Subject: six-axis arc welding arm for our rental cells

We build arc welding cells and rent them to fabricators. For the next series we need a six-axis welding robot arm with wire feeder and torch on board, 4,000 a year.

It must carry 12 kg at the tool face and reach 1,440 mm from the swivel axis to the wrist centre. Our heaviest tool puts 22 N m on the fourth and fifth axes and 9.8 N m on the sixth. We want at least 200°/s from the first three axes, 400°/s from the next two and 600°/s from the last, 300° of swivel, and 0.1 mm repeatability. It welds at 250 A all shift. With feeder and torch it may weigh 156.5 kg, which our transport frames are approved for.

Hirers weld inside frames, where a loose torch cable catches; ours is 23 mm thick. There is spatter and grinding dust, and people do run arms into the ends of their travel. Every axis must hold when the power fails, and ISO 10218-1 applies. Units change site several times a year. They are lifted by crane, and our fitters must find each axis's zero again without measuring instruments.

The pedestal has four M16 threads on a 260 mm square, and 12 mm dowel holes at (−100, −132) and (100, 132) mm from its centre. Our tools fit a 62 mm spigot with eight M4 on a 56 mm circle. The cabinet, bought separately, has 200 V servo amplifiers and reaches the arm by one cable with a size 16 B connector. Shielding gas arrives at a 3/8 inch fitting.

We expect a maker with the usual resources of the robot trade: machining, gear cutting, grinding, sheet metal, welding, painting and assembly in house, and outside suppliers for castings, forgings, extrusions, mouldings, electronics and drive components.

---

**What 12 kg at 1,440 mm asks**

The shoulder axis stands 155 mm ahead of the swivel axis. A 614 mm lower arm and a forearm of 640 mm, offset by 200, give 155 + 614 + √(640² + 200²) = 1,440 mm. The worst case is the arm stretched out level. The payload alone then loads the shoulder with 12 × 9.81 × 1.385 = 163 N m. With the links I estimate 564 N m at the shoulder and 198 N m at the elbow. A 12 kg tool that puts 22 N m on the bend has its centre 87 mm further out, which adds 10 N m to each: 574 and 208. Each kilogram at the wrist centre adds 9.81 × 1.285 = 12.6 N m, so weight matters most far out.

**The torch cable goes through the forearm**

A cable outside the forearm is easy to change, but it loops out just where the hirers' frames are. I run it through the roll axis, between two cheeks and out through a hollow flange, all at least 50 mm wide. The 23 mm cable then has 27 mm to shift as the wrist bends.

This decides where the wrist motors go. Behind the elbow they would balance the forearm, but two more driven tubes would have to turn round the cable. They sit in the fork instead, with a belt in each cheek. End to end, two 86 mm motors need 172 mm, and the cheek floors stand 120 mm apart. So they lie side by side, 2 mm apart and 36 mm above the roll axis, and the cable dips under their bay.

**Three large joints**

The swivel motor can't stand on its axis, as the cables rise there. It stands 78 mm to the side and drives a hollow cycloidal reducer through gears of 25 and 79 teeth: 32.54 × 79/25 = 102.8 to 1.

The shoulder and elbow motors lie on their axes, opposite a one-sided lower arm. A linkage could bring the elbow drive down to the shoulder. That would take 8.35 × 9.81 × 0.614 = 50 N m off the shoulder, but the rods would restrict the elbow's 225° of travel. I keep the drive at the elbow.

| Axis | Motor × ratio × efficiency | Rated | Static need | Motor speed |
|---|---|---|---|---|
| Swivel | 3.18 × 102.8 × 0.77 | 250 N m | friction only | 4,460 rpm at 260°/s |
| Shoulder | 7.16 × 121 × 0.7 | 600 | 574 | 4,640 at 230°/s |
| Elbow | 2.48 × 107.7 × 0.8 | 214 | 208 | 4,670 at 260°/s |

These motors run to 5,000 rpm. The elbow has the swivel's motor, as the next smaller one, with 2.39 N m, would give 205 N m there, 3 too few. The small plugs in the elbow's neck carry 5 A of this motor's 6.4. Its amplifier is therefore set to 5 A, which leaves 3.18 × 5 / 6.4 = 2.48 N m, and to 610 N m at the elbow at peak.

The reducers' own main bearings carry the links. Eighteen M8 on a 114 mm circle hold the lower arm. At 12 kN each, which puts 174 MPa on the aluminium under their heads, and a friction of 0.15 they grip with 32 kN, against 1,500 / 0.057 = 26 kN at peak torque.

**Roll, bend and twist**

All three wrist motors give 200 W and 0.64 N m, and run to 6,000 rpm.

The roll drive sits beside the barrel: a 50:1 strain wave unit and gears of 51 and 73 teeth, 0.64 × 71.6 × 0.7 = 32 N m for the tool's 22. The torch tip can swing 413 mm from this axis. Ordinary play of 0.16 mm at the gear's 54.75 mm pitch radius would become 1.2 mm there. The pair is therefore lapped to 0.01 mm, and a shim under the gear case sets its centre distance.

The twist reaches the flange through mitre gears, so its torque also bears on the bend drive: 22 + 9.8 + 1.5 from the wrist's weight = 33.3 N m. A 50:1 unit would give 0.64 × 30/32 × 50 × 0.8 = 24 N m, too little. At 80:1 the motor gives 38 N m, and the reducer's rating sets 34. The twist has 30:1, as its motor must also follow the bend, and gives 0.64 × 30 × 0.8 = 15 N m for its 9.8.

**Iron below the shoulder, aluminium above**

Base and turret are ductile iron, sand cast. Their weight doesn't load the shoulder, and iron is more than twice as stiff as aluminium.

Lower arm, elbow housing and fork are A356, sand cast round cores, as their hollows are wider than the openings. The wrist body is small enough for a gravity die with a sand core. The cheek and elbow covers are thin shells that a die can form, and 4,000 of each a year justify die casting in A380. Shafts and hubs are turned steel, brackets and flat covers are cut from sheet.

**Ends of travel**

On the first three axes a cast lug meets a cast dog through a rubber saddle. At the shoulder's peak torque the dog takes 1,500 / 0.118 = 12.7 kN. Its root of 28 × 30 mm sees 15 MPa in shear. The saddle's screw carries none of it.

**Wires that turn with the arm**

Two bundles, 17 and 24 mm thick, rise loose through a 51 mm bush in the swivel axis, so that each wire twists by itself. The welding lead is three ropes of 25 mm², 83 A each. The wrist's wires cross the roll axis as a 680 mm coil that winds and unwinds round a guard tube.

The amplifiers' bus reaches 230 × √2 = 325 V, so the motor phases use a 500 V module in the 16 B housing. Brakes and encoders have modules of their own. A small board backs the encoders' turn counters from a lithium cell, and needs a second socket, not in the model yet, to take the new cell before the old one comes off.

**Building and servicing it**

Reducer and turret go onto the base, then the swivel motor, shoulder drive, lower arm and elbow. The roll drive is built on the bench and screwed on over its shim. The wrist is set between the cheeks, and both its reducers are pushed in from outside. The twist motor goes in before the bend motor, while it can still slide forward to take its belt. Slotted plates tension both belts.

Every axis has a pair of pin holes at its zero. The turret has an M12 lifting thread and M10 threads for shipping brackets.

**Check against the brief**

- Payload: not shown yet, as the margins are thin. With a 12 kg tool that puts 22 N m on the bend, held out level, the elbow holds 208 of 214 N m and the shoulder 574 of 600. These are estimated weights and efficiencies, so the links must be weighed and the drives measured before release. If they fall short, the elbow needs neck plugs for its motor's full 6.4 A, and the shoulder lighter links or a larger drive.
- Tool moments at the wrist: met by calculation at the roll, 32 N m for 22, and at the twist, 15 for 9.8. Open at the bend: 33.3 of 34 N m leaves 0.7 for friction in the mitre gears and seals. That friction has to be measured, and if it's more, the bend needs a stronger reducer.
- Reach: met to the nearest millimetre, 1,440 mm.
- Speed: met by calculation, at 230°/s or more, 470 and 700°/s. The twist motor must follow the bend, so when both run together their speeds add up to 1,170°/s. A 50:1 unit would allow 6,000 × 6 / 50 = 720°/s; the twist's 30:1 unit allows 1,200.
- Swivel: met, 340°.
- Repeatability: to be tested. The swivel gears have 0.16 mm of play, which is 0.16 / 59.25 / 32.54 × 1,440 = 0.12 mm at the wrist centre on reversal. Repeatability is measured coming from one side, where the teeth rest on the same flank, so this play may stay. What a seam loses where the swivel reverses on it is to be tested too.
- Mass: missed. The links add up to about 175 kg against 156.5, and the turret with its drives is the heaviest at about 65. The transport frames need a new approval, or the iron castings thinner walls.
- 250 A all shift: conductors sized for it; their heating inside the sleeves is to be tested. The torch is listed at 350 A without a duty cycle, so its maker must confirm 250 A without a break, or the arm needs a larger one.
- Torch cable: it runs inside the forearm, but the fork is open above and below it. Whether it bulges out at full bend is to be tested. Missed at the feeder: its own supply lines still loop outside the lower arm and can catch. A sprung guide at the feeder must draw them in; their slack has to be worked out.
- Spatter and dust: seals and gaskets at the joints and covers; to be tested.
- Running into the ends of travel: missed. On the first three axes the cast dogs are strong enough at peak motor torque. The shoulder's rubber then sees 12.7 kN on 25 × 12 mm, or 42 MPa; its life, and impacts at full speed, are to be tested. NBR is crushed at that, and the lifting boss leaves the dog no room to grow taller. Dog and lugs must stand further out, with more rubber in face and depth, worked out from the impact. The three wrist axes have no stops, only the controller's limits, so an overrun there can tear the cables. Roll and bend need fixed stops, and the twist, with 420° of travel, a trailing one; their places and sizes have to be worked out. With the elbow pressed hard into its stop, an estimated 4 mm remains between roll motor and lower arm.
- Holding without power: a spring brake on all six motors; to be tested under load.
- ISO 10218-1: to be assessed together with the cabinet.
- Crane: missed. An M12 eye bolt carries 340 kg in a straight pull, but the arm hangs from this one point and must be folded to balance under it. The turret needs two more lifting threads, so that three slings enclose the centre of gravity, which has to be worked out.
- Zero: met on five axes, with a pin or a two-pin gauge. On the sixth the torch mount must come off first, and its dowel fills the flange's hole, so the gauge has to fit over the dowel; to be tested.
- Pedestal, tool face, connector and gas: met, with M16 bolts on a 260 mm square, 12 mm dowels at (−100, −132) and (100, 132) mm, a 62 mm spigot with eight M4 on a 56 mm circle, a 16 B socket and a 3/8 inch fitting.
- 4,000 a year: to be tested. The mitre teeth are ball milled gap by gap, which is slow for 8,000 gears. The machine hours have to be worked out, and if they're too many, the teeth must be generated instead. The harness through the swivel axis is a wearing part, and a life test must set when it's changed.

The model that follows doesn't have the larger stops, the wrist's stops, the feeder's guide, the two lifting threads and the battery board's second socket yet. They must all be in it, and the weight settled, before we release the arm.

design.py (build123d, millimetres) builds the pieces and their assembly, and ends with product, the parts list, where each made piece names the folder of its shop programs. Its other words: bodies: what moves as one, the first standing still; joins: how the copies of a body hold; joints: a tree, each at 0 in the pose drawn; couples: gears, screws, belts and cables; order: each copy with the way it comes from, and how far; show: about six seconds of the product at work; stands: false if it is held, hung or bolted down; mounted: what a wall, door or bench holds; part_of: the larger machine; yearly: how many are made in a year; spec: the ratings, loads, sizes and flows of such a product; drives: what moves each axis; tools: tool points with their payload; unit: two parts of one bought reducer or screw; harnesses: wires and cables with their ends, holds and runs, cut to length; tolerances: datums, sizes and fits that matter, by piece. Part 1 of 5:

FILE: design.py
"""Six-axis hollow-wrist arc welding arm, 12 kg payload, 1440 mm reach, with wire feeder and torch."""

import math
from bisect import bisect
from collections import namedtuple
from functools import cache
from itertools import accumulate

from build123d import *


# ---------------------------------------------------------------- Axes

SHOULDER_X, SHOULDER_Z = 155, 450
LOWER_ARM_L = 614
ELBOW_RISE = 200
UPPER_ARM_L = 640
FLANGE_X = 100
TORCH_BORE = 50
SHOULDER_POSE, ELBOW_POSE, BEND_POSE = -46.5, -14, -90
SWIVEL_RANGE, SHOULDER_RANGE, ELBOW_RANGE = (-170, 170), (-90, 155), (-85, 140)

# Each link's pieces are drawn in its own frame: x forward, y to the robot's left, the origin on its axis.
BASE = Location()
LOWER = Pos(SHOULDER_X, 0, SHOULDER_Z) * Rot(0, SHOULDER_POSE, 0)
ELBOW = LOWER * Pos(0, 0, LOWER_ARM_L) * Rot(0, -ELBOW_POSE, 0)
UPPER = ELBOW * Pos(0, 0, ELBOW_RISE)
WRIST = UPPER * Pos(UPPER_ARM_L, 0, 0) * Rot(0, -BEND_POSE, 0)

CENTRE = (0, 0)
AXIS_2 = (SHOULDER_X, SHOULDER_Z)  # in the turret
AXIS_3 = (0, LOWER_ARM_L)  # in the lower arm
AXIS_4 = (0, ELBOW_RISE)  # in the elbow housing
AXIS_5 = (UPPER_ARM_L, 0)  # in the fork

LEAD_IN = 0.5
EDGE_BREAK = 0.3  # on the cut edges that a hand meets
SLIP, GROUND_SLIP = 0.04, 0.02  # comes off a pilot or shaft that is pushed in by hand
PRESS, GROUND_PRESS, RING_PRESS = 0.09, 0.06, 0.03  # turned seats, ground seats, bearing rings
NIP = 0.2  # a bearing stands so far out of its housing, so that its retainer clamps it
DRAFT, SHUT_OFF = 2, 3  # SHUT_OFF: the lean of a window's edge where the halves of a die shut on each other
FLAT_CORNER = 10  # what the end mill leaves in a pocket

# ---------------------------------------------------------------- Features

WAYS = {"+X": (1, 0, 0), "-X": (-1, 0, 0), "+Y": (0, 1, 0), "-Y": (0, -1, 0), "+Z": (0, 0, 1), "-Z": (0, 0, -1)}
PITCH = {3: 0.5, 4: 0.7, 5: 0.8, 6: 1, 8: 1.25, 10: 1.5, 12: 1.75, 16: 2}
CLEARANCE = {3: 3.4, 4: 4.5, 5: 5.5, 6: 6.6, 8: 9, 10: 11, 16: 18}
CAP_HEAD = {3: (5.5, 2.5), 4: (7, 3), 5: (8.5, 4), 6: (10, 5), 8: (13, 6), 10: (16, 8), 16: (24, 14)}  # ISO 4762: head, key
# A reducer's output has its pin holes when it is bought, so slotted spring pins join it: they give where the holes of two pieces differ
SpringPin = namedtuple("SpringPin", "wall slot taper shear")  # taper: the length of each pointed end; shear: kN, on two planes
SPRING_PIN = {4: SpringPin(0.8, 0.5, 0.75, 11.24), 8: SpringPin(1.5, 1, 1.8, 42.76)}  # ISO 8752, as it sits in its hole
DRILL_POINT = 140

# way: the side that a feature is open to; level: its coordinate along that axis; spot: the other two coordinates.
Bolts = namedtuple("Bolts", "way level spots size length grip")  # level: where the thread begins
Dowels = namedtuple("Dowels", "way level spots d length sunk slotted", defaults=(False,))  # sunk: how far they stand in the face at level
Holes = namedtuple("Holes", "way level spots kind d depth drilled head lift sink", defaults=(0, 0, 0, 0))
Groove = namedtuple("Groove", "way top floor r width angles")  # round the axis; without angles, all round
Seat = namedtuple("Seat", "way spot top steps")  # steps: (diameter, level of the floor), from the outside in
Flat = namedtuple("Flat", "way level top corner far_corner")
Round = namedtuple("Round", "axis start outside inside")  # outside, inside: (diameter, level at which it ends)
Spur = namedtuple("Spur", "axis start end teeth backlash")


def sign(way):
    return 1 if way[0] == "+" else -1


def opposite(way):
    return ("-" if way[0] == "+" else "+") + way[1]


def point(way, level, spot=CENTRE):
    u, v = spot
    return {"X": (level, u, v), "Y": (u, level, v), "Z": (u, v, level)}[way[-1]]


def site(way, level, spot=CENTRE, turn=0):
    """The place on a face, with z along way."""
    across = (0, 1, 0) if way[1] == "X" else (1, 0, 0)
    return Location(Plane(point(way, level, spot), across, WAYS[way])) * Rot(0, 0, turn)


def polar(r, angle, centre=CENTRE):
    return centre[0] + r * math.cos(math.radians(angle)), centre[1] + r * math.sin(math.radians(angle))


def ring(pcd, count, phase=0, centre=CENTRE):
    return [polar(pcd / 2, phase + 360 * k / count, centre) for k in range(count)]


def grid(us, vs):
    return [(u, v) for u in us for v in vs]


def shifted(bolts, by, turn=0):
    """The same screws, seen from a frame whose origin lies elsewhere."""
    return bolts._replace(spots=[polar(math.hypot(u, v), math.degrees(math.atan2(v, u)) + turn, by) for u, v in bolts.spots])


def tapped(bolts, through=0):
    """The threads for a set of screws: blind, or through a wall of that thickness."""
    depth = math.ceil(bolts.length - bolts.grip + 1.5 * PITCH[bolts.size])
    drilled = 0 if through else math.ceil(depth + 2 * PITCH[bolts.size])
    return Holes(bolts.way, bolts.level, bolts.spots, "tap", bolts.size, through or depth, drilled)


def cleared(bolts, counterbore=0, past=0):
    """The clearance holes for a set of screws, with counterbores of that depth."""
    level = bolts.level + sign(bolts.way) * bolts.grip
    head = math.ceil(CAP_HEAD[bolts.size][0] + 1) if counterbore else 0
    return Holes(bolts.way, level, bolts.spots, "drill", CLEARANCE[bolts.size], bolts.grip + past, 0, head, counterbore)


def reamed(dowels):
    """The blind holes that a set of dowels stands in."""
    return Holes(dowels.way, dowels.level, dowels.spots, "ream", dowels.d, dowels.sunk + 0.5, dowels.sunk + 1.5, sink=LEAD_IN)


def reamed_over(dowels, gap=0, through=0):
    """The holes for a set of dowels in the piece that is put over them, that gap away: blind, or through a wall of that thickness."""
    holes = reamed(dowels._replace(way=opposite(dowels.way), level=dowels.level + sign(dowels.way) * gap, sunk=dowels.length - dowels.sunk - gap))
    return holes._replace(depth=through, drilled=0) if through else holes


def port(plug, deep):
    """A grease way: spot face and thread for its plug, and drilled on into the chamber."""
    return tapped(plug)._replace(drilled=deep, head=14, lift=4)


def home(way, level, spot, drilled=5.5):
    """At an axis's zero, a gauge with two pins enters this hole and its fellow in the next link"""
    return Holes(way, level, [spot], "ream", 4, 4.5, drilled, lift=2)


def spun(points):
    """A solid of revolution about z from (radius, z) corners."""
    corners = [p for p, q in zip(points, points[1:] + points[:1]) if p != q]
    return Solid.revolve(Face(Wire.make_polygon([(r, 0, z) for r, z in corners])), 360, Axis.Z)


def drill(*sets):
    """Cuts sets of holes into the piece being built."""
    cutters = []
    for h in sets:
        core = (h.d - PITCH[h.d] if h.kind == "tap" else h.d - 0.2 * (h.kind == "ream")) / 2
        mouth = [(0, h.lift), (h.head / 2, h.lift), (h.head / 2, 0), (h.d / 2, 0)] if h.head else [(0, h.lift), (h.d / 2, h.lift)]
        if h.sink:
            mouth[-1:] = [(h.d / 2 + h.sink, mouth[-1][1]), (h.d / 2 + h.sink, 0), (h.d / 2, -h.sink)]
        tip = core / math.tan(math.radians(DRILL_POINT / 2))
        floor = [(core, -h.depth), (core, -h.drilled), (0, -h.drilled - tip)] if h.drilled else [(0, -h.depth)]
        cutter = spun(mouth + [(h.d / 2, -h.depth)] + floor)
        cutters += [site(h.way, h.level, spot) * cutter for spot in h.spots]
    add(cutters, mode=Mode.SUBTRACT)


def bore(*seats):
    """Cuts stepped seats, each step with a lead-in, into the piece being built."""
    for s in seats:
        up = sign(s.way)
        points = [(0, up * s.top), (s.steps[0][0] / 2, up * s.top), (s.steps[0][0] / 2, up * s.steps[0][1])]
        for (_, mouth), (d, floor) in zip(s.steps, s.steps[1:]):
            points += [(d / 2 + LEAD_IN, up * mouth), (d / 2, up * mouth - LEAD_IN), (d / 2, up * floor)]
        add(site(s.way, 0, s.spot) * spun(points + [(0, points[-1][1])]), mode=Mode.SUBTRACT)


def groove(g):
    """Cuts a ring groove or a curved slot into the piece being built."""
    with BuildSketch(Plane(site("+" + g.way[1], g.floor))) as sketch:
        if g.angles:
            SlotArc(Edge.make_circle(g.r, start_angle=g.angles[0], end_angle=g.angles[1]), g.width)
        else:
            Circle(g.r + g.width / 2)
            Circle(g.r - g.width / 2, mode=Mode.SUBTRACT)
    extrude(sketch.sketch, abs(g.top - g.floor), WAYS[g.way], mode=Mode.SUBTRACT)


def block(corner, far_corner):
    low = [min(a, b) for a, b in zip(corner, far_corner)]
    return Solid.make_box(*(abs(b - a) for a, b in zip(corner, far_corner)), Plane(tuple(low)))


def face_off(*flats):
    """Cuts flats into the piece being built."""
    for f in flats:
        (u0, u1), (v0, v1) = map(sorted, zip(f.corner, f.far_corner))
        add(prism(f.way[1], f.level, f.top, oblong(u0, u1, v0, v1, FLAT_CORNER)), mode=Mode.SUBTRACT)


def rod(axis, d, start, end, spot=CENTRE):
    return site("+" + axis, min(start, end), spot) * Solid.make_cylinder(d / 2, abs(end - start))


def contour(piece, side):
    """(radius, level) corners along the outside (1) or the inside (-1) of a turned piece, its edges broken."""
    steps = piece.outside if side > 0 else piece.inside or [(0, piece.outside[-1][1])]
    points, level = [], piece.start
    for k, (d, end) in enumerate(steps):
        first = d and (k == 0 or side * (d - steps[k - 1][0]) > 2 * LEAD_IN)
        last = d and (k == len(steps) - 1 or side * (d - steps[k + 1][0]) > 2 * LEAD_IN)
        points += [(d / 2 - side * LEAD_IN, level), (d / 2, level + LEAD_IN)] if first else [(d / 2, level)]
        points += [(d / 2, end - LEAD_IN), (d / 2 - side * LEAD_IN, end)] if last else [(d / 2, end)]
        level = end
    return points


def turned(piece):
    return site("+" + piece.axis, 0) * spun(contour(piece, 1) + contour(piece, -1)[::-1])


def arcs(circles):
    """Start, middle and end of each arc of the outline that runs anticlockwise round circles (u, v, radius); a negative radius is a hollow."""
    normals = [math.degrees(math.atan2(b[1] - a[1], b[0] - a[0]) - math.acos((a[2] - b[2]) / math.dist(a[:2], b[:2])))
               for a, b in zip(circles, circles[1:] + circles[:1])]
    out = []
    for k, (u, v, r) in enumerate(circles):
        sweep = (normals[k] - normals[k - 1]) % 360 - (360 if r < 0 else 0)
        out.append([polar(r, normals[k - 1] + sweep * t, (u, v)) for t in (0, 0.5, 1)])
    return out


def grown(circles, by):
    return [(u, v, r + by) for u, v, r in circles]


def swung(circles, angle, centre=CENTRE):
    return [(*polar(math.hypot(u, v), math.degrees(math.atan2(v, u)) + angle, centre), r) for u, v, r in circles]


def oblong(u0, u1, v0, v1, r):
    return [(u1 - r, v0 + r, r), (u1 - r, v1 - r, r), (u0 + r, v1 - r, r), (u0 + r, v0 + r, r)]


def outline(way, level, circles):
    """The sketch of such an outline, on a face."""
    if len(circles) == 1:
        return site(way, level, circles[0][:2], 17) * Face(Wire.make_circle(circles[0][2]))
    bends = [[point(way, level, p) for p in arc] for arc in arcs(circles)]
    edges = [e for a, b in zip(bends, bends[1:] + bends[:1]) for e in (Edge.make_three_point_arc(*a), Edge.make_line(a[2], b[0]))]
    sketch = Face(Wire(edges))
    return sketch if sketch.normal_at().dot(Vector(WAYS[way])) > 0 else -sketch


def pad(way, start, end, circles, edge=0, angle=DRAFT):
    """An outline drawn out along way with draft, and its far edge rounded."""
    along = Axis((0, 0, 0), WAYS[way])
    with BuildPart() as boss:
        extrude(outline(way, start, circles), abs(end - start))
        if angle:
            draft(boss.faces().sort_by(along)[1:-1], Plane(site(way, start)), angle)
        if edge:
            fillet(boss.faces().sort_by(along)[-1].edges(), edge)
    return boss.part


def prism(axis, start, end, circles):
    return pad("+" + axis, min(start, end), max(start, end), circles, angle=0)


def between(start, end, high):
    """The room between two faces across x that have draft from a parting on y = 0."""
    return pad("+Y", 0, 80, oblong(start, end, -100, high, 1), angle=1.2) + pad("-Y", 0, -80, oblong(start, end, -100, high, 1), angle=1.2)


def section(x, y0, y1, z0, z1, n, mid, slope):
    """The outline across X at x: y0 to y1 wide at height mid, z0 to z1 high. n (above, below): 2 an ellipse, 6 nearly square."""
    y, half, edges = (y0 + y1) / 2, (y1 - y0) / 2, []
    for high, power in zip((z1 - mid, z0 - mid), n):
        lean = min(slope * abs(high), 0.6 * half)
        turns = [k * math.pi / 400 for k in range(401)]
        rise = [abs(math.sin(t)) ** (2 / power) if 0 < k < 400 else 0 for k, t in enumerate(turns)]
        fine = [Vector(x, y + (half - lean * r) * math.copysign(abs(math.cos(t)) ** (2 / power), math.cos(t)), mid + high * r) for t, r in zip(turns, rise)]
        run = [0, *accumulate((b - a).length for a, b in zip(fine, fine[1:]))]
        spots = [(bisect(run, s := run[-1] * k / 12) - 1, s) for k in range(1, 12)]
        points = [fine[0], *(fine[i] + (fine[i + 1] - fine[i]) * ((s - run[i]) / (run[i + 1] - run[i])) for i, s in spots), fine[-1]]
        ways = [Vector(0, -lean, way * high).normalized() * (run[-1] / 12) for way in (1, -1)]
        edges.append(Edge.make_spline(points, ways, parameters=list(range(13)), scale=False))
    return Wire(edges)


def even(rows):
    """Rows at even steps, on curves that pass through the given ones and never overshoot them."""
    steps = [math.hypot(b[0] - a[0], max(abs(v - u) for u, v in zip(a[1:5], b[1:5]))) for a, b in zip(rows, rows[1:])]
    rates = [[(v - u) / h for u, v in zip(a, b)] for a, b, h in zip(rows, rows[1:], steps)]
    slopes = [rates[0], *([2 * p * q / (p + q) if p * q > 0 else 0 for p, q in zip(a, b)] for a, b in zip(rates, rates[1:])), rates[-1]]
    out, count = [], max(round(sum(steps) / 25), 8)
    for i in range(count):
        s, k = i * sum(steps) / (count - 1), 0
        while k < len(steps) - 1 and s > steps[k]:
            s, k = s - steps[k], k + 1
        t, h = s / steps[k], steps[k]
        out.append([(1 + 2 * t) * (1 - t) ** 2 * a + t * (1 - t) ** 2 * h * p + t * t * (3 - 2 * t) * b + t * t * (t - 1) * h * q
                    for a, b, p, q in zip(rows[k], rows[k + 1], slopes[k], slopes[k + 1])])
    return out


def body(rows, at, mid=0):
    """A smooth solid through rows (along, across from, to, along the pull from, to, fullness above, below), parted at mid."""
    return Solid.make_loft([at * section(*r[:5], r[5:], mid, math.tan(math.radians(DRAFT))) for r in even(rows)])


UPRIGHT = Plane((0, 0, 0), (0, 0, 1), (0, 1, 0))  # rows: z, x from, to, y from, to
LENGTHWISE = Plane((0, 0, 0), (1, 0, 0), (0, -1, 0))  # rows: x, z from, to, -y from, to

# ---------------------------------------------------------------- Drives

# AC servos with brake and absolute encoder; flange, pilot and shaft to the usual 60 to 130 frames
Servo = namedtuple("Servo", "frame length flange pilot pcd screw shaft shaft_l key watts torque rpm grams")
SWIVEL_MOTOR = Servo(80, 150, 8, 70, 90, 6, 19, 36, 6, 1000, 3.18, 5000, 4200)
SHOULDER_MOTOR = Servo(130, 150, 12, 110, 145, 8, 22, 42, 6, 1500, 7.16, 5000, 9500)
ELBOW_MOTOR = SWIVEL_MOTOR  # its amplifier is set to the 5 A that the plugs in the neck carry
ROLL_MOTOR = Servo(60, 86, 6, 50, 70, 5, 14, 26, 5, 200, 0.64, 6000, 1400)
BEND_MOTOR = WRIST_MOTOR = ROLL_MOTOR._replace(shaft_l=22)  # their shafts end inside the pulleys, clear of the cheek covers
O_RING_CORD, O_RING_GROOVE = 2, (1.6, 2.8)  # depth, width
MODULE = 1.5  # spur gears
SHIM_T = 0.5  # shims are picked, in steps of 0.01, to close a lapped pair of gears to its backlash
LAPPED = 0.005  # each gear's share of that backlash

# Axis 1: hollow cycloidal reducer, carrier on the base, case under the turret
SWIVEL_PINION, CENTRE_GEAR = Spur("Z", 20, 36, 25, 0.08), Spur("Z", 164, 178, 79, 0.08)
SWIVEL_RATIO = 32.54
DECK_Z = 200  # the turret's motor face
SWIVEL_MOTOR_ANGLE = 70
SWIVEL_MOTOR_AT = polar(MODULE * (SWIVEL_PINION.teeth + CENTRE_GEAR.teeth) / 2, SWIVEL_MOTOR_ANGLE)
CARRIER_D, SWIVEL_CASE_D, SWIVEL_FLANGE_D = 160, 182, 222
TUBE_D, TUBE_BORE, TUBE_FOOT_D = 60, 54, 80
TUBE_DOWEL = Dowels("+Z", 76, [(36.5, 0)], 4, 8, 5)  # keeps the cable tube from turning
SWIVEL_GREASE_AT = (0, 70)  # the old grease leaves downward, through the carrier
TUBE_BEARING, TUBE_BEARING_Z = (TUBE_D, 78, 10), 168
TUBE_SEAL, TUBE_SEAL_Z = (TUBE_D, 72, 8), 189
CARRIER_BOLTS = Bolts("-Z", 80, ring(125, 9, 20), 10, 35, 18)
SWIVEL_CASE_BOLTS = Bolts("-Z", 140, ring(204, 12, SWIVEL_MOTOR_ANGLE + 15), 8, 35, 20)  # the pinion's pocket lies midway between two
CENTRE_GEAR_BOLTS = Bolts("+Z", CENTRE_GEAR.start, ring(93, 6), 5, 16, 8)
SWIVEL_MOTOR_BOLTS = Bolts("+Z", DECK_Z, ring(SWIVEL_MOTOR.pcd, 4, 45, SWIVEL_MOTOR_AT), 6, 16, SWIVEL_MOTOR.flange)

# Axes 2 and 3: cycloidal reducers; levels along y, from the output face to the back
Cycloid = namedtuple("Cycloid", "output_d case_d flange_d output nose flange seat back ratio")
SHOULDER_GEAR = Cycloid(130, 140, 170, -96, -84, -68, -48, -26, 121)
ELBOW_GEAR = Cycloid(94, 113, 133, -70, -60, -46, -30, -10, 107.7)
SHOULDER_MOTOR_Y, ELBOW_MOTOR_Y = -8, 45
SHOULDER_CASE_BOLTS = Bolts("-Y", SHOULDER_GEAR.seat, ring(156, 12), 8, 35, SHOULDER_GEAR.seat - SHOULDER_GEAR.flange)
SHOULDER_OUTPUT_BOLTS = Bolts("-Y", SHOULDER_GEAR.output, ring(114, 18), 8, 30, 16)
SHOULDER_MOTOR_BOLTS = Bolts("+Y", SHOULDER_MOTOR_Y, ring(SHOULDER_MOTOR.pcd, 4, 45, AXIS_2), 8, 22, SHOULDER_MOTOR.flange)
ELBOW_CASE_BOLTS = Bolts("-Y", ELBOW_GEAR.seat, ring(124, 16, 11.25), 5, 25, ELBOW_GEAR.seat - ELBOW_GEAR.flange)
ELBOW_OUTPUT_RING = ring(66, 12)
ELBOW_OUTPUT_DOWELS = Dowels("-Y", ELBOW_GEAR.output, ELBOW_OUTPUT_RING[::6], 8, 20, 10, slotted=True)
ELBOW_OUTPUT_BOLTS = Bolts("-Y", ELBOW_GEAR.output, [spot for spot in ELBOW_OUTPUT_RING if spot not in ELBOW_OUTPUT_DOWELS.spots], 8, 30, 18)
ELBOW_MOTOR_BOLTS = Bolts("+Y", ELBOW_MOTOR_Y, ring(ELBOW_MOTOR.pcd, 4, 45), 6, 20, ELBOW_MOTOR.flange)

# Stops of axes 1 to 3: a cast lug meets a cast dog face-on, through a saddle of hard rubber whose screw only keeps it there
Stop = namedtuple("Stop", "r angle dog wall")  # where the dog stands, its width, and the rubber on each side
SWIVEL_STOP, SHOULDER_STOP = Stop(163, 180, 16, 8), Stop(118, 104.5, 28, 10)
ELBOW_STOP = SHOULDER_STOP._replace(r=79, angle=248)
DOG_L, DOG_H, STOP_TAIL, STOP_GRIP, OVERRUN = 30, 14, 24, 4, 0.5
HOME_PIN_D = 6  # at the zero of axes 1 to 3 a mastering pin passes through one link into the next


def dog(stop, centre=CENTRE):
    return swung(oblong(stop.r - DOG_L / 2, stop.r + DOG_L / 2, -stop.dog / 2, stop.dog / 2, 3), stop.angle, centre)


def lug(stop, travel, root, tip, thick, centre=CENTRE):
    """The outline of the lug that the dog meets just beyond that travel."""
    side, face = math.copysign(1, travel), stop.dog / 2 + stop.wall
    return swung(oblong(root, tip, *sorted((side * face, side * (face + thick))), 4), stop.angle + travel + side * OVERRUN, centre)


# Axes 4 to 6 have strain wave units; a unit's flange seats on z = 0 and its output looks along +z
Wave = namedtuple("Wave", "case_d flange_d output_l screws")
ROLL_WAVE, WRIST_WAVE = Wave(70, 86, 23, ring(78, 8, 22.5)), Wave(80, 94, 20, ring(87, 8, 22.5))
WAVE_RATIO, BEND_RATIO, TWIST_RATIO = 50, 80, 30  # the twist's motor must also follow the bend
WAVE_OUTPUT_D, WAVE_OUTPUT_BORE, WAVE_CASE_L, WAVE_FLANGE_T, WAVE_SPIGOT_D = 50, 10, 16, 6, 60
WAVE_OUTPUT_RING, WAVE_DOWEL_RING = ring(32, 8, 22.5), ring(41, 4, 45)

# Axis 4: strain wave unit beside the barrel, spur pair in a grease chamber, hollow hub in a crossed roller bearing
ROLL_CASE_X, ADAPTER_T, SPACER_L = 100, 10, 12
ROLL_OUTPUT_X = ROLL_CASE_X + ROLL_WAVE.output_l
ROLL_MOTOR_X = ROLL_CASE_X - WAVE_FLANGE_T - ADAPTER_T
ROLL_PINION, ROLL_GEAR = Spur("X", 132, 146, 51, LAPPED), Spur("X", 133, 146, 73, LAPPED)
BULKHEAD_X, GEAR_SEAL, GEAR_SEAL_X = 121, (85, 100, 7), 123
ROLL_DRIVE_ANGLE = 173
ROLL_DRIVE_AT = polar(MODULE * (ROLL_PINION.teeth + ROLL_GEAR.teeth) / 2, ROLL_DRIVE_ANGLE)
BARREL_D, BARREL_BACK, BARREL_FRONT, FORK_X = 142, 34, 190, 203
ROLL_BEARING = (80, 120, 16)
ROLL_BEARING_X = BARREL_FRONT - ROLL_BEARING[2]
GUARD_D = 55
FORK_BOLTS = Bolts("-X", FORK_X + 3, ring(68, 8, 90)[1:], 6, 80, 68)
WIRE_SLOT_R, WIRE_SLOT_W, WIRE_SLOT_ANGLES = 33.5, 10, (78, 102)  # takes the place of the eighth screw
ROLL_RETAINER_BOLTS = Bolts("+X", BARREL_FRONT, ring(130, 12, 15), 4, 16, 6)
BARREL_COVER_BOLTS = Bolts("-X", BARREL_BACK, ring(102, 6, 30), 4, 12, 5)
ROLL_CASE_BOLTS = Bolts("-X", ROLL_CASE_X, ROLL_WAVE.screws, 3, 25, WAVE_FLANGE_T + ADAPTER_T)
ROLL_MOTOR_BOLTS = Bolts("-X", ROLL_MOTOR_X, ring(ROLL_MOTOR.pcd, 4, 45), 5, 14, ROLL_MOTOR.flange)
ROLL_PINION_BOLTS = Bolts("+X", ROLL_OUTPUT_X, WAVE_OUTPUT_RING, 4, 25, SPACER_L + 6)
ROLL_PINION_DOWELS = Dowels("+X", ROLL_OUTPUT_X, WAVE_DOWEL_RING, 4, 22, 5, slotted=True)
# The drive's gear case is drawn on the drive's axis. The shim under its foot moves the pinion along the line of centres.
GEAR_CASE_FOOT, GEAR_CASE_EAR, GEAR_CASE_FRONT = 29, 53, 156
GEAR_CASE_BOLTS = Bolts("-Y", GEAR_CASE_FOOT + SHIM_T, grid((110, 138), (-GEAR_CASE_EAR, GEAR_CASE_EAR)), 6, 20, 10)
GEAR_CASE_DOWELS = Dowels("-Y", GEAR_CASE_BOLTS.level, grid((124,), (-GEAR_CASE_EAR, GEAR_CASE_EAR)), 6, 16, 8)
PINION_ROOM_R, PINION_ROOM_X = 42, (ROLL_PINION.start - 2.5, ROLL_PINION.end + 2.5)

# Axes 5 and 6: a motor, a belt and a strain wave unit in each cheek, mitre gears to the flange
CHEEK_IN, CHEEK_FLOOR, CHEEK_RIM, GASKET_T, COVER_TOP = 54, 60, 70, 2, 87
COVER_RIM = CHEEK_RIM + 0.85 * GASKET_T
EAR_IN, EAR_OUT = TORCH_BORE / 2, 52
WAVE_OUTPUT_Y = CHEEK_FLOOR - WRIST_WAVE.output_l
BELT_PITCH, BELT_W, BELT_Y = 3, 9, 76.5
WRIST_MOTOR_Z, MOTOR_PLATE_T = 36, 4
Shaft = namedtuple("Shaft", "shaft key")
WAVE_INPUT = Shaft(8, 3)
Belt = namedtuple("Belt", "way teeth driver driven")
BEND_BELT, TWIST_BELT = Belt("-Y", 211, 32, 30), Belt("+Y", 251, 30, 30)
MITRE_MODULE, MITRE_TEETH, MITRE_FACE, MITRE_BACKLASH = 3, 26, 8, LAPPED
TAIL_SEAL, TAIL_SEAL_X = (55, 63, 5), 24
WRIST_BEARING, EAR_BEARING = (70, 86, 8), (WRIST_WAVE.case_d, 96, 8)
HEAD_X = 76
FLANGE_SPIGOT_D, FLANGE_TRACK_D = 62, 75
BEND_OUTPUT_BOLTS = Bolts("+Y", -WAVE_OUTPUT_Y, WAVE_OUTPUT_RING, 4, 16, 9)
BEND_OUTPUT_DOWELS = Dowels("-Y", -WAVE_OUTPUT_Y, WAVE_DOWEL_RING, 4, 10, 5, slotted=True)  # pressed into the bare wrist body
MITRE_FRONT, MITRE_BACK = 35, 43
SIDE_MITRE_BOLTS = Bolts("-Z", WAVE_OUTPUT_Y, WAVE_OUTPUT_RING, 4, 12, WAVE_OUTPUT_Y - MITRE_FRONT)
SIDE_MITRE_DOWELS = Dowels("-Z", WAVE_OUTPUT_Y, WAVE_DOWEL_RING, 4, 10, 5, slotted=True)
FLANGE_RETAINER_BOLTS = Bolts("+X", HEAD_X, ring(96, 8, 22.5), 3, 16, 10)
TOOL_BOLTS = Bolts("+X", FLANGE_X, ring(56, 8, 22.5), 4, 12, 5.5)
TOOL_DOWEL = Dowels("+X", FLANGE_X, [polar(28, 90)], 4, 8, 6)


def pitch_r(teeth):
    return teeth * BELT_PITCH / (2 * math.pi)


def belt_span(belt):
    """The distance between the pulleys at which a stock belt is taut."""
    straight = BELT_PITCH * (belt.teeth - (belt.driver + belt.driven) / 2) / 2
    return straight - (pitch_r(belt.driven) - pitch_r(belt.driver)) ** 2 / (2 * straight)


def motor_spot(belt):
    return UPPER_ARM_L - math.sqrt(belt_span(belt) ** 2 - WRIST_MOTOR_Z ** 2), WRIST_MOTOR_Z


def on_cheek(bolts, way):
    """Screws of the left cheek, on either cheek."""
    return bolts._replace(way=way, level=sign(way) * bolts.level)


def socket_turn(belt):
    """Each wrist motor's sockets look into the room behind the other's tail: the bend motor's backward, the twist motor's forward."""
    return 180 if belt is BEND_BELT else 0


def motor_plate_bolts(belt):
    return shifted(MOTOR_PLATE_BOLTS, motor_spot(belt), socket_turn(belt))


WAVE_CASE_BOLTS = shifted(Bolts("+Y", CHEEK_FLOOR, WRIST_WAVE.screws, 3, 12, WAVE_FLANGE_T), AXIS_5)
MOTOR_PLATE_BOLTS = Bolts("+Y", CHEEK_FLOOR, [(-41, 0), (41, -23), (41, 23)], 4, 10, MOTOR_PLATE_T)
WRIST_MOTOR_BOLTS = Bolts("-Z", 0, ring(WRIST_MOTOR.pcd, 4, 45), WRIST_MOTOR.screw, 12, WRIST_MOTOR.flange)

# ---------------------------------------------------------------- Base

FOOT, FOOT_T, ANCHOR_SQUARE = 300, 22, 260
DRUM_R, DRUM_TOP, BASE_WALL = 146, 152, 9
BOX_BACK, BOX_FRONT, BOX_HALF, BOX_TOP, TUNNEL_HALF = -256, -192, 117, 120, 88
BASE_STOCK = 4
PANEL_T, FLOOR_T = 4, 4
FLARE_R, FLARE_TOP, SCALLOP_R, LUG_R = 157, 92, 37, 9
ANCHOR_BOLTS = Bolts("+Z", 0, grid(*[(-ANCHOR_SQUARE / 2, ANCHOR_SQUARE / 2)] * 2), 16, 50, FOOT_T - 2)
PANEL_BOLTS = Bolts("-X", BOX_BACK, grid((-102, 102), (14, 60, 106)) + grid((-36, 36), (9, 110)), 4, 10, PANEL_T)
FLOOR_BOLTS = Bolts("-Z", 9, ring(214, 4, 45), 4, 10, FLOOR_T)
SWIVEL_STOP_BOLT = Bolts("+Z", DRUM_TOP - DOG_H, [(-SWIVEL_STOP.r - STOP_TAIL, 0)], 6, 12, STOP_GRIP)
BASE_EARTH_BOLT = Bolts("-X", -214, [(-28, 96)], 4, 8, 2)  # on a toothed washer and the earth link's ring
BASE_DOWELS = Dowels("+Z", FOOT_T, [(-100, -132), (100, 132)], 12, 32, FOOT_T)  # they locate it on its pedestal, and end at the mounting face
PANEL_FLAT = Flat("-X", BOX_BACK, BOX_BACK - 8, (-126, -14), (126, 128))
BASE_FLATS = [Flat("-Z", 0, -6, (-275, -165), (165, 165)), PANEL_FLAT]
BASE_FIXTURE_HOLES = Holes("+Z", FOOT_T, grid((-136, 136), (-94, 94)), "drill", 6, FOOT_T + BASE_STOCK)  # for the milling fixture's screws
DECK_PLUGS = Bolts("-Z", 64, ring(174, 4, 45), 8, 8, 0)  # they close the fixture's other holes
DECK_FIXTURE_HOLES = tapped(DECK_PLUGS, 23)
SWIVEL_OUTLET = Bolts("+Y", DRUM_R, [(0, 70)], 8, 8, 0)
BASE_SIDE_HOLES = [
    tapped(PANEL_BOLTS), tapped(BASE_EARTH_BOLT), tapped(SWIVEL_OUTLET)._replace(drilled=DRUM_R - SWIVEL_GREASE_AT[1] + 4, lift=4),
    Holes("+Y", DRUM_R, grid((-20, 20), (80,)), "drill", 6, 16, lift=2),  # they drain the deck to the outside
]
BASE_SEATS = [
    Seat("-Z", CENTRE, -5, [(232, FLOOR_BOLTS.level)]),
    Seat("-Z", CENTRE, 56, [(160, CARRIER_BOLTS.level - CARRIER_BOLTS.grip)]),
    Seat("+Z", CENTRE, 90, [(190, 84), (CARRIER_D, CARRIER_BOLTS.level), (TUBE_FOOT_D, TUBE_DOWEL.level), (TUBE_BORE, 58)]),
]
BASE_HOLES = [
    cleared(ANCHOR_BOLTS, 4)._replace(head=32), cleared(CARRIER_BOLTS), tapped(FLOOR_BOLTS, FOOT_T - FLOOR_BOLTS.level), tapped(SWIVEL_STOP_BOLT),
    reamed(TUBE_DOWEL), Holes("-Z", 0, BASE_DOWELS.spots, "ream", BASE_DOWELS.d, FOOT_T, sink=LEAD_IN),
    Holes("+Z", CARRIER_BOLTS.level, [SWIVEL_GREASE_AT], "drill", 6, 10, 10), Holes("+Z", DRUM_TOP, [(-SWIVEL_STOP.r, 0)], "ream", HOME_PIN_D, 6, 7),
]


@cache
def base_skin():
    with BuildPart() as skin:
        add(spun([(0, FOOT_T - 1), (FLARE_R, FOOT_T - 1), (DRUM_R - 3, FLARE_TOP), (0, FLARE_TOP)]))
        add(pad("+Z", FOOT_T - 2, FLARE_TOP + 1, oblong(*(3 - FOOT / 2, FOOT / 2 - 3) * 2, 16), angle=1), mode=Mode.INTERSECT)
        add([pad("-Z", FLARE_TOP, FOOT_T - 2, [(*spot, SCALLOP_R)], angle=1) for spot in ANCHOR_BOLTS.spots], mode=Mode.SUBTRACT)
        add(pad("+Z", -BASE_STOCK, FOOT_T, oblong(-FOOT / 2, FOOT / 2, -FOOT / 2, FOOT / 2, 16), 2))
        add(pad("+Z", -BASE_STOCK, DRUM_TOP, [(0, 0, DRUM_R)], 3, 1))
        add(pad("+Z", -BASE_STOCK, BOX_TOP, oblong(BOX_BACK - 5, BOX_FRONT, -BOX_HALF, BOX_HALF, 10), 6, 1))
        add(pad("+Z", -BASE_STOCK, BOX_TOP - 2, oblong(BOX_FRONT - 20, -90, -TUNNEL_HALF, TUNNEL_HALF, 12), 6, 1))
        add(pad("+Z", BOX_TOP - 6, SWIVEL_STOP_BOLT.level, [(*SWIVEL_STOP_BOLT.spots[0], 12), (-174, -12, 6), (-142, -16, 2), (-142, 16, 2), (-174, 12, 6)]))
        add(pad("+Z", SWIVEL_STOP_BOLT.level, DRUM_TOP, dog(SWIVEL_STOP)))
    return skin.part


@cache
def base_room():
    """Reducer chamber, cable space under its deck, and the tunnel to the connector box"""
    inner = DRUM_R - 2 - BASE_WALL
    with BuildPart() as room:
        with BuildSketch(Plane.XZ) as half:
            Polygon((0, -BASE_STOCK), (98, -BASE_STOCK), (98, FOOT_T), (inner, FOOT_T), (inner, 64), (80, 64), (72, 59), (24, 59), (24, 84), (70, 84),
                    (74, 87), (88, 87), (94, 76), (inner, 76), (inner, DRUM_TOP), (0, DRUM_TOP), align=None)
            fillet(half.vertices().filter_by(lambda v: abs(v.X - inner) < 0.1 and v.Y < DRUM_TOP - 1), 6)
        revolve(axis=Axis.Z)
        add(pad("+X", BOX_BACK - 10, BOX_FRONT - BASE_WALL - 2, oblong(-96, 96, 16, 104, 8), 6, 0))
        add(prism("X", BOX_FRONT - 20, -70, oblong(-64, 64, 11, 60, 8)))
        add(prism("X", BOX_FRONT - 24, -130, oblong(-77, 77, 18, 102, 8)) - rod("Z", 2 * DRUM_R, 0, DRUM_TOP))
        y, z = BASE_EARTH_BOLT.spots[0]
        add(prism("X", BASE_EARTH_BOLT.level, BOX_FRONT - 6, [(y, z, 7), (y, z + 10, 7)]), mode=Mode.SUBTRACT)
    return room.part


def make_base():
    with BuildPart() as base:
        add(base_skin())
        add(base_room(), mode=Mode.SUBTRACT)
        face_off(*BASE_FLATS)
        bore(*BASE_SEATS)
        drill(*BASE_HOLES, BASE_FIXTURE_HOLES, DECK_FIXTURE_HOLES)
        drill(*BASE_SIDE_HOLES)
    return base.part


# ---------------------------------------------------------------- Turret

TURRET_LOW, TURRET_TOP, SHELF_Z, SHELF_T, TURRET_WALL = 156, DECK_Z + 3, 262, 4, 12
TURRET_HUB_R, TURRET_HUB_Y = 98, SHOULDER_GEAR.flange
TURRET_PLATE = [(0, 0, 167), (-140, 108, 55), (-62, 0, 145), (-140, -108, 55)]
SHELF = [(-108, 132, 18), (-141, 105, 44), (-62, 0, 135), (-141, -105, 44), (-108, -132, 18)]
HORN_ROWS = [(194, -100, 156, -130, 150, 2.6, 2.4), (230, -98, 164, -110, 148, 2.8, 2.6), (270, -92, 180, -86, 142, 2.8, 3.2),
             (315, -70, 201, -66, 128, 2.6, 4), (380, -30, 230, -61, 112, 2.5, 5), (446, 10, 250, -58, 100, 2.5, 5)]
BOWL_ROWS = [(TURRET_TOP, -86, 143, -106, 136, 2.7, 2.4), (230, -85, 150, -92, 135, 2.8, 2.6), (270, -79, 165, -69, 130, 2.8, 3.2),
             (315, -56, 186, -50, 116, 2.6, 4), (380, -16, 215, -45, 100, 2.5, 5), (440, 20, 234, -43, 88, 2.5, 5)]
SIDE_SCOOP = [(170, 248), (118, 282), (74, 324), (44, 372), (18, 420), (-16, 452)]  # the horn's edge toward the motors, (y, z)
BACK_SCOOP = [(-130, 250), (-50, 262), (5, 305), (40, 375), (66, 452)]  # and toward the back, (x, z)
CABLE_GATES = [oblong(-112, -58, -52, 12, 5), oblong(-215, -136, -165, -112, 5)]
SHELF_BOLTS = Bolts("+Z", SHELF_Z, grid((-112,), (-143, 143)) + grid((-182,), (-75, 75)) + grid((-97,), (-80, 80)), 5, 12, SHELF_T)
TURRET_BRACKET_AT = (-30, -158)
TURRET_BRACKET_BOLTS = shifted(Bolts("+Z", DECK_Z, grid((-8, -32), (20,)), 6, 12, 4), TURRET_BRACKET_AT)
TURRET_CLIP_BOLT = Bolts("+Z", DECK_Z + 7, [(-130, -88)], 4, 10, 2)
LIFTING_BOSS, LIFTING_BOSS_R = Bolts("+Z", 566, [(102, -31)], 12, 16, 0), 22
SWIVEL_LUG_SIDE = swung([(r, -SWIVEL_STOP.dog / 2 - SWIVEL_STOP.wall - 3, 3) for r in (169, 150)], SWIVEL_STOP.angle - SWIVEL_RANGE[1] - OVERRUN)
SWIVEL_LUG = SWIVEL_LUG_SIDE + [(x, -y, r) for x, y, r in SWIVEL_LUG_SIDE[::-1]]
SHOULDER_LUG_BACKS = (-45, -16)  # how far back each lug reaches
SHOULDER_HOME_AT = polar(92.5, 135)
SKIRT_PAD, SKIRT_PAD_Y, SKIRT_THREADS = (-112, 36), 170, grid((-92, 2), (182,))  # for the shipping brackets
DECK_RIB = [(62, -142, 7), (88, -100, 7)]
SWIVEL_PLUGS = Bolts("+Z", DECK_Z, [(-54, 12), (-30, -46)], 8, 8, 0)  # grease inlet and air vent
SHOULDER_OUTLET = Bolts("+Z", 552, [(SHOULDER_X, -18)], 8, 8, 0)
TURRET_FLATS = [
    Flat("+Z", SHELF_Z, SHELF_Z + 5, (-206, -160), (-84, 160)),
    Flat("+Z", DECK_Z, TURRET_TOP + 1, *[[round(v) + by for v in SWIVEL_MOTOR_AT] for by in (-43, 43)]),
    Flat("+Z", DECK_Z, TURRET_TOP + 1, (-80, -180), (20, -129)),
]
TURRET_SEATS = [
    Seat("-Z", CENTRE, 134, [(240, SWIVEL_CASE_BOLTS.level), (SWIVEL_CASE_D, 162), (130, TUBE_SEAL_Z - TUBE_SEAL[2]),
                             (TUBE_SEAL[1], TUBE_SEAL_Z), (TUBE_D + 4, TURRET_TOP + 1)]),
    Seat("+Z", SWIVEL_MOTOR_AT, TURRET_TOP + 1, [(80, DECK_Z), (SWIVEL_MOTOR.pilot, DECK_Z - 4)]),
    Seat("-Y", AXIS_2, -74, [(206, TURRET_HUB_Y), (SHOULDER_GEAR.flange_d + 2, SHOULDER_GEAR.seat), (SHOULDER_GEAR.case_d, SHOULDER_GEAR.back + 1)]),
    Seat("+Y", AXIS_2, 60, [(166, SHOULDER_MOTOR_Y), (SHOULDER_MOTOR.pilot, SHOULDER_GEAR.back - 3)]),
]
TURRET_HOLES = [
    tapped(SWIVEL_CASE_BOLTS), tapped(shifted(SHOULDER_CASE_BOLTS, AXIS_2)), tapped(SHELF_BOLTS),
    tapped(SHOULDER_MOTOR_BOLTS)._replace(drilled=14),  # they end in the wall of the grease chamber
    tapped(TURRET_BRACKET_BOLTS, TURRET_WALL), tapped(TURRET_CLIP_BOLT)._replace(head=22, lift=4),
    tapped(SWIVEL_PLUGS, 19)._replace(head=16, lift=4), tapped(LIFTING_BOSS)._replace(head=46, lift=4, sink=LEAD_IN), port(SHOULDER_OUTLET, 48),
    Holes("-Y", -52, [(LIFTING_BOSS.spots[0][0], 553)], "tap", 6, 8, 10, lift=3),
    Holes("-Z", DECK_Z - TURRET_WALL, [(-SWIVEL_STOP.r, 0)], "ream", HOME_PIN_D, TURRET_TOP - DECK_Z + TURRET_WALL),
    shifted(Holes("-Y", TURRET_HUB_Y, [SHOULDER_HOME_AT], "ream", HOME_PIN_D, 8, 9), AXIS_2),
]
# The milling fixture's screws pass through the drains
TURRET_DRAINS = Holes("+Z", TURRET_TOP, [(-160, 50), (-130, -30), (40, -143), (-65, 140)], "drill", 6, TURRET_TOP - DECK_Z + TURRET_WALL)
TURRET_JIG_HOLES = [tapped(SWIVEL_MOTOR_BOLTS), *[Holes(way, sign(way) * SKIRT_PAD_Y, SKIRT_THREADS, "tap", 10, 19, sink=2 * LEAD_IN) for way in ("+Y", "-Y")]]


def scoop(plane, edge, corner):
    """The sketch of what is scooped away beyond a curved edge."""
    with BuildSketch(plane) as sketch:
        with BuildLine():
            curve = Spline(*edge)
            Polyline(curve @ 1, corner, curve @ 0)
        make_face()
    return sketch.sketch


@cache
def turret_plate():
    with BuildPart() as plate:
        add(pad("+Z", TURRET_LOW, TURRET_TOP, TURRET_PLATE, 8))
        add(pad("+Z", TURRET_LOW, DECK_Z - TURRET_WALL, grown(TURRET_PLATE, -TURRET_WALL), 4), mode=Mode.SUBTRACT)
        add(pad("-Z", DECK_Z - 6, SWIVEL_CASE_BOLTS.level - 4, [(0, 0, 117)]))
        add(pad("-Z", DECK_Z - 8, SWIVEL_STOP_BOLT.level + 2, SWIVEL_LUG, 1, 0))
        add([pad("+Z", TURRET_LOW, DECK_Z - 4, oblong(*SKIRT_PAD, y - 6, y + 6, 4), 2, 1) for y in (6 - SKIRT_PAD_Y, SKIRT_PAD_Y - 6)])
        add(pad("+Z", DECK_Z - 4, TURRET_TOP + 8, DECK_RIB, 3))
        add(pad("+Z", DECK_Z - 4, SHELF_Z + 3, SHELF, angle=1))
        add(pad("-Z", SHELF_Z + 4, TURRET_TOP, grown(SHELF, -TURRET_WALL - 1), 3, 1), mode=Mode.SUBTRACT)
    return plate.part


@cache
def turret_casting():
    with BuildPart() as casting:
        add(body(HORN_ROWS, UPRIGHT))
        add(body(BOWL_ROWS, UPRIGHT), mode=Mode.SUBTRACT)
        extrude(scoop(Plane.YZ, SIDE_SCOOP, (SIDE_SCOOP[0][0], SIDE_SCOOP[-1][1])), 300, both=True, mode=Mode.SUBTRACT)
        extrude(scoop(Plane.XZ, BACK_SCOOP, (BACK_SCOOP[0][0], BACK_SCOOP[-1][1])), 300, both=True, mode=Mode.SUBTRACT)
        add([prism("Y", TURRET_HUB_Y - 3, TURRET_HUB_Y + DOG_H, grown(lug(SHOULDER_STOP, -limit, 92, 150, -50, AXIS_2), 2)) for limit in SHOULDER_RANGE], mode=Mode.SUBTRACT)
        add(pad("+Y", TURRET_HUB_Y - 3, SHOULDER_MOTOR_Y + 3, [(*AXIS_2, TURRET_HUB_R + 1)], 10, 1))
        add(pad("+Z", SHOULDER_Z + 50, LIFTING_BOSS.level + 3, [(*LIFTING_BOSS.spots[0], LIFTING_BOSS_R + 1)], 5, 1))
        add(pad("+Z", SHOULDER_Z + 80, SHOULDER_OUTLET.level + 3, [(*SHOULDER_OUTLET.spots[0], LUG_R + 1)], 1))
        add([pad("-Y", back, TURRET_HUB_Y - 1, lug(SHOULDER_STOP, -limit, 84, 128, 20, AXIS_2), 1, 1) for limit, back in zip(SHOULDER_RANGE, SHOULDER_LUG_BACKS)])
        add([turret_plate(), pad("+Z", DECK_Z, TURRET_CLIP_BOLT.level + 3, [(*TURRET_CLIP_BOLT.spots[0], LUG_R)])])
        add([prism("Z", TURRET_TOP + 3, SHELF_Z + 10, gate) for gate in CABLE_GATES], mode=Mode.SUBTRACT)
        add(spun([(0, 130), (87, 130), (87, 159), (61, 159), (61, 178), (28, 178), (28, 210), (0, 210)]), mode=Mode.SUBTRACT)
        add(rod("Z", 48, 160, TURRET_TOP + 5, SWIVEL_MOTOR_AT), mode=Mode.SUBTRACT)
        add(site("+Y", 0, AXIS_2) * spun([(0, -75), (82, -75), (82, -51), (66, -51), (66, -28), (51, -28), (51, 0), (0, 0)]), mode=Mode.SUBTRACT)
    return casting.part


def make_turret():
    with BuildPart() as turret:
        add(turret_casting())
        face_off(*TURRET_FLATS)
        bore(*TURRET_SEATS)
        drill(*TURRET_HOLES, *TURRET_JIG_HOLES, TURRET_DRAINS)
    return turret.part


# ---------------------------------------------------------------- Lower arm

ARM_INNER, ARM_PARTING, ARM_EDGE = -71, -82, 14
ARM_BACK_AT = (78, 360)  # centre of the back's bow, which clears motor 4 with the elbow pressed into its stop

ARM_OUTLINE = [(0, 0, 96), (185, 270, -206), (101, 445, -130), (*AXIS_3, 58), (*ARM_BACK_AT, 201)]
ARM_CROWN = [(-122, -110), (-130, 200), (-110, 680)]  # the outer face, (y, z)
SHOULDER_RECESS, SHOULDER_BOSS_R = [(0, 0, 76), (-38, 134, 30)], 47
ELBOW_RECESS = [(*AXIS_3, 41), (-42, 548, 18)]
ARM_ROOM = [(-52, 172, 33), (185, 270, -218), (101, 445, -142), (-60, 502, 18), (*ARM_BACK_AT, 189), (-82, 182, 16)]
ARM_CORE_HOLES, ARM_CORE_HOLE_D = [(-75, 340), (-71, 412)], 48
ARM_WINDOW = (-41, 140, 21)
ARM_BRACKET_AT, ARM_BRACKET_Y = (-38, 305), -127
ARM_BRACKET_BOLTS = shifted(Bolts("-Y", ARM_BRACKET_Y, grid((-46,), (-30, 30)), 6, 16, 4), ARM_BRACKET_AT)
ARM_STOPS = [(SHOULDER_STOP, CENTRE), (ELBOW_STOP, AXIS_3)]
ARM_STOP_BOLTS = Bolts("+Y", ARM_INNER, [polar(stop.r + STOP_TAIL, stop.angle, axis) for stop, axis in ARM_STOPS], 6, 12, STOP_GRIP)
ARM_EARTH_BOLT = Bolts("-Y", -128.5, [(-62, 394)], 4, 8, 2)  # on a toothed washer and an earth wire's ring
ARM_RIB, HUB_FACETS = swung([(104, -46, 4), (104, 46, 4)], 106), (22, -62)
ELBOW_HOME_AT = polar(86, ELBOW_STOP.angle)
# Spare threads for the user's cable clamps
ARM_SPARES = Holes("+Y", ARM_INNER, [(-36, 255), (-36, 275), (-88, 275), (-106, 376), (-44, 465), (-84, 465)], "tap", 5, 8, 10, sink=LEAD_IN)
ARM_TOP_SPARE = Holes("+X", 58, [(-94, LOWER_ARM_L)], "tap", 6, 10, 12, sink=2 * LEAD_IN)
SHOULDER_PLUG = Bolts("-Y", -122, [(0, -34)], 8, 8, 0)
ELBOW_PLUG = Bolts("-Y", -88, [AXIS_3], 8, 8, 0)
ARM_FLATS = [Flat("-Y", ARM_BRACKET_Y, -132, (-100, 248), (-24, 362))]
ARM_SEATS = [
    Seat("+Y", CENTRE, -50, [(SHOULDER_GEAR.flange_d + 2, -78), (SHOULDER_GEAR.case_d + 4, -87), (SHOULDER_GEAR.output_d, SHOULDER_GEAR.output),
                             (80, SHOULDER_GEAR.output - 2)]),
    Seat("+Y", AXIS_3, -56, [(124, -62), (ELBOW_GEAR.output_d, ELBOW_GEAR.output)]),
]
ARM_HOLES = [cleared(SHOULDER_OUTPUT_BOLTS, 4), cleared(shifted(ELBOW_OUTPUT_BOLTS, AXIS_3), 4), tapped(ARM_BRACKET_BOLTS, 15),
             tapped(ARM_STOP_BOLTS)._replace(drilled=14), port(SHOULDER_PLUG, 25), port(ELBOW_PLUG, 19), tapped(ARM_EARTH_BOLT)._replace(head=18, lift=2),
             reamed_over(shifted(ELBOW_OUTPUT_DOWELS, AXIS_3)), Holes("+Y", ARM_INNER, [SHOULDER_HOME_AT], "ream", HOME_PIN_D, 58),
             shifted(Holes("+Y", ARM_INNER + DOG_H, [ELBOW_HOME_AT], "ream", HOME_PIN_D, 6, 7), AXIS_3), ARM_SPARES]


@cache
def lower_arm_skin():
    with BuildPart() as skin:
        add(pad("-Y", ARM_PARTING, -135, ARM_OUTLINE))
        with BuildSketch(Plane.YZ):
            with BuildLine():
                crown = ThreePointArc(*ARM_CROWN)
                Polyline(crown @ 1, (0, ARM_CROWN[2][1]), (0, ARM_CROWN[0][1]), crown @ 0)
            make_face()
        extrude(amount=200, both=True, mode=Mode.INTERSECT)
        fillet(skin.faces().filter_by(GeomType.CYLINDER).sort_by(SortBy.AREA)[-1].edges(), ARM_EDGE)
        add(pad("+Y", ARM_PARTING, ARM_INNER, ARM_OUTLINE, 5))
        add(pad("+Y", ARM_PARTING, ARM_INNER + DOG_H, [(*AXIS_3, 56)]))
        add(pad("-Y", ARM_INNER, ARM_PARTING + 1, [(*CENTRE, SHOULDER_GEAR.output_d / 2 - 3)], 3), mode=Mode.SUBTRACT)
        add(pad("+Y", -135, -114, SHOULDER_RECESS, 2), mode=Mode.SUBTRACT)
        add([pad("-Y", -112, -124, [(0, 0, SHOULDER_BOSS_R)], 4), pad("-Y", -112, -124, ARM_RIB, 2), pad("-Y", -120, -130, [(*ARM_EARTH_BOLT.spots[0], 8)])])
        add([pad(way, ARM_PARTING, end, swung(oblong(86, 99, -10, 10, 4), angle), 2) for angle in HUB_FACETS for way, end in (("-Y", -108), ("+Y", ARM_INNER - 3))])
        add([pad("+Y", ARM_INNER, ARM_INNER + DOG_H, dog(stop, axis)) for stop, axis in ARM_STOPS])
        add(pad("+Y", -125, -90, ELBOW_RECESS, 2, 1), mode=Mode.SUBTRACT)
    return skin.part


@cache
def lower_arm_room():
    with BuildPart() as room:
        add(pad("-Y", -98, -112, ARM_ROOM, 8))
        add(pad("+Y", -98, -84, ARM_ROOM, 8))
        add([pad("+Y", -90, ARM_INNER + 20, [(*hole, ARM_CORE_HOLE_D / 2 + 0.5)]) for hole in ARM_CORE_HOLES])
        add(pad("-Y", -94, -150, [ARM_WINDOW]))
    return room.part


def make_lower_arm():
    with BuildPart() as arm:
        add(lower_arm_skin())
        add(lower_arm_room(), mode=Mode.SUBTRACT)
        face_off(*ARM_FLATS)
        bore(*ARM_SEATS)
        drill(*ARM_HOLES, ARM_TOP_SPARE)
    return arm.part


# ---------------------------------------------------------------- Elbow housing and its side cover

NECK_OUTLINE = [(0, 0, 79), (157, 146, 30), (161, 186, 24), (84, 186, 20), (36, 112, -26), (-54, 68, 18)]
NECK_RIGHT, NECK_LEFT = -54, 48
NECK_ROOM = [(81, 13, 8), (136, 115, 17), (128, 141, -8), (106, 160, 14), (98, 162, 12), (36, 112, -38), (49, 66, 8), (0, 0, -73)]
NECK_LEDGE, NECK_BOSS = [(80, 6, 5), (101, 40, 5), (46, 68, 5), (0, 0, -70)], (93, 32, 7)
THROAT_ROWS = [(66, 74, 122, -44, -10, 3, 3), (100, 72, 144, -58, -10, 3, 3), (128, 70, 156, -74, -10, 3, 3), (170, 68, 160, -86, -10, 3, 3)]
TUB_OUTLINE, TUB_Y = [(108, 212, 78), (53, 276, 14), (60, 144, 23)], ROLL_DRIVE_AT[0]
TUB_ROOM = [(108, 212, 63), (60, 266, 9), (62, 148, 13)]
TUB_WELL = [(BULKHEAD_X - 6, 158, 6), (BULKHEAD_X - 6, 266, 6), (60, 265, 8), (62, 148, 12)]  # behind the gear chamber
CAP_OUTLINE, CAP_TOP, CAP_WALL, CAP_EDGE = [(110, 213, 60), (68, 258, 15), (62, 146, 22)], -155, 3, 10
SPOUT_AT, SPOUT_ANGLE, SPOUT_L, SPOUT_D, CONDUIT_D = (66, -137, 147), 232, 40, 34, 24
ROLL_DRIVE_Z = ELBOW_RISE + ROLL_DRIVE_AT[1]
NOTCH_HALF, COLLAR_X, SPOUT_BORE = 34, 38, 28
MOTOR_NOTCH = oblong(TUB_Y - NOTCH_HALF, TUB_Y + NOTCH_HALF, ROLL_DRIVE_Z - NOTCH_HALF, ROLL_DRIVE_Z + NOTCH_HALF, 4)
CAP_BOLTS = Bolts("-Y", TUB_Y, [polar(TUB_OUTLINE[0][2] - 6, angle, TUB_OUTLINE[0]) for angle in (25, -20, -80)] + [(48, 281), (44.5, 170), (90, 134)], 4, 16, 8)
LAND_Y = TUB_Y + GEAR_CASE_BOLTS.level  # the gear case's seat
LAND_BOLTS, LAND_DOWELS = (shifted(pins, (0, ROLL_DRIVE_Z))._replace(level=LAND_Y) for pins in (GEAR_CASE_BOLTS, GEAR_CASE_DOWELS))
ROLL_INLET, ROLL_OUTLET = Bolts("+Z", 284, [(152, 0)], 8, 8, 0), Bolts("+Y", 70, [(152, 166)], 8, 8, 0)
NECK_COVER_AT, NECK_COVER_D, NECK_COVER_T = (92, 72), 72, 2
NECK_COVER_BOLTS = Bolts("+Y", 53, ring(58, 4, 45), 4, 10, NECK_COVER_T)
FEEDER_BRACKET_BOLTS = Bolts("+Z", 83, grid((-56, -38), (-24, 24)), 6, 16, 6)
ELBOW_DRAIN = Bolts("+Y", ELBOW_MOTOR_Y, [(0, -50)], 8, 8, 0)
SEALANT = 0.1  # the film of liquid gasket under the cover
ELBOW_FLATS = [
    Flat("-Y", TUB_Y + SEALANT, TUB_Y - 6, (28, 110), (196, 300)), Flat("+Z", FEEDER_BRACKET_BOLTS.level, 90, (-80, -62), (-26, 58)),
    *[Flat("-Y", LAND_Y, TUB_Y - 1, (ROLL_CASE_X - 6, ROLL_DRIVE_Z - half), (front, ROLL_DRIVE_Z + half)) for front, half in ((148, GEAR_CASE_EAR + 8), (GEAR_CASE_FRONT + 3, 52))],
]
ELBOW_SEATS = [
    Seat("+X", AXIS_4, BARREL_FRONT + 7, [(150, BARREL_FRONT - NIP), (ROLL_BEARING[1], ROLL_BEARING_X), (114, GEAR_SEAL_X + GEAR_SEAL[2]),
                                          (GEAR_SEAL[1], GEAR_SEAL_X)]),
    Seat("-X", AXIS_4, BARREL_BACK - 6, [(150, BARREL_BACK), (88, 48)]),
    Seat("-Y", CENTRE, -58, [(ELBOW_GEAR.flange_d + 2, ELBOW_GEAR.seat), (ELBOW_GEAR.case_d, ELBOW_GEAR.back + 2)]),
    Seat("+Y", CENTRE, 77, [(118, ELBOW_MOTOR_Y), (ELBOW_MOTOR.pilot, 24)]),
    Seat("+Y", NECK_COVER_AT, 58, [(NECK_COVER_D + 8, NECK_COVER_BOLTS.level)]),
]
ELBOW_HOLES = [
    tapped(ELBOW_CASE_BOLTS), tapped(ELBOW_MOTOR_BOLTS), tapped(CAP_BOLTS), tapped(LAND_BOLTS), reamed(LAND_DOWELS), tapped(FEEDER_BRACKET_BOLTS), tapped(ELBOW_DRAIN, 19),
    tapped(shifted(NECK_COVER_BOLTS, NECK_COVER_AT)), tapped(shifted(ROLL_RETAINER_BOLTS, AXIS_4)), tapped(shifted(BARREL_COVER_BOLTS, AXIS_4)),
    port(ROLL_INLET, 27), port(ROLL_OUTLET, 26), Holes("-Y", NECK_RIGHT + 1, [ELBOW_HOME_AT], "ream", HOME_PIN_D, -NECK_RIGHT - 1),
    home("+Y", BARREL_D / 2, (BARREL_FRONT - 8, ELBOW_RISE)),
]
SPOUT = Pos(SPOUT_AT) * Rot(0, 90 - SPOUT_ANGLE, 0)  # z runs out along the spout


@cache
def elbow_skin():
    with BuildPart() as skin:
        add(pad("-Y", 0, NECK_RIGHT, NECK_OUTLINE, 12))
        add(pad("+Y", 0, NECK_LEFT, NECK_OUTLINE, 12))
        add(rod("X", BARREL_D, 0, FORK_X, AXIS_4) & between(BARREL_BACK - 3.6, BARREL_FRONT + 3.6, 2 * ELBOW_RISE))
        add(pad("-Y", 0, TUB_Y - 3, grown(TUB_OUTLINE, 2.5), angle=1.5))
        add(pad("+Y", 0, 16, grown(TUB_OUTLINE, 2.5), 13))
        add(body(THROAT_ROWS, UPRIGHT, -24))
        add(pad("+Y", 30, NECK_COVER_BOLTS.level + 2, [(*NECK_COVER_AT, NECK_COVER_D / 2 + 1)]))
        add([pad("-Y", 0, ARM_INNER + 2, lug(ELBOW_STOP, -limit, 64, 92, 24), 1, 1) for limit in ELBOW_RANGE])
        add([pad("-Y", NECK_RIGHT + 8, NECK_RIGHT - 4, NECK_LEDGE, 3), pad("-Y", NECK_RIGHT + 8, NECK_RIGHT - 9, [NECK_BOSS], 2)])
        add(pad("-Y", 0, NECK_RIGHT + 1, [(*ELBOW_HOME_AT, LUG_R), (*polar(72, ELBOW_STOP.angle), LUG_R + 3)], 2, 1))
        x = ROLL_INLET.spots[0][0]
        add([pad(way, 0, 11, oblong(x - 11, x + 11, ROLL_INLET.level - 20, ROLL_INLET.level + 2, 4), 2) for way in ("+Y", "-Y")])
        add(pad("+Y", 40, ROLL_OUTLET.level + 2, [(*ROLL_OUTLET.spots[0], LUG_R + 2)], 2))
    return skin.part
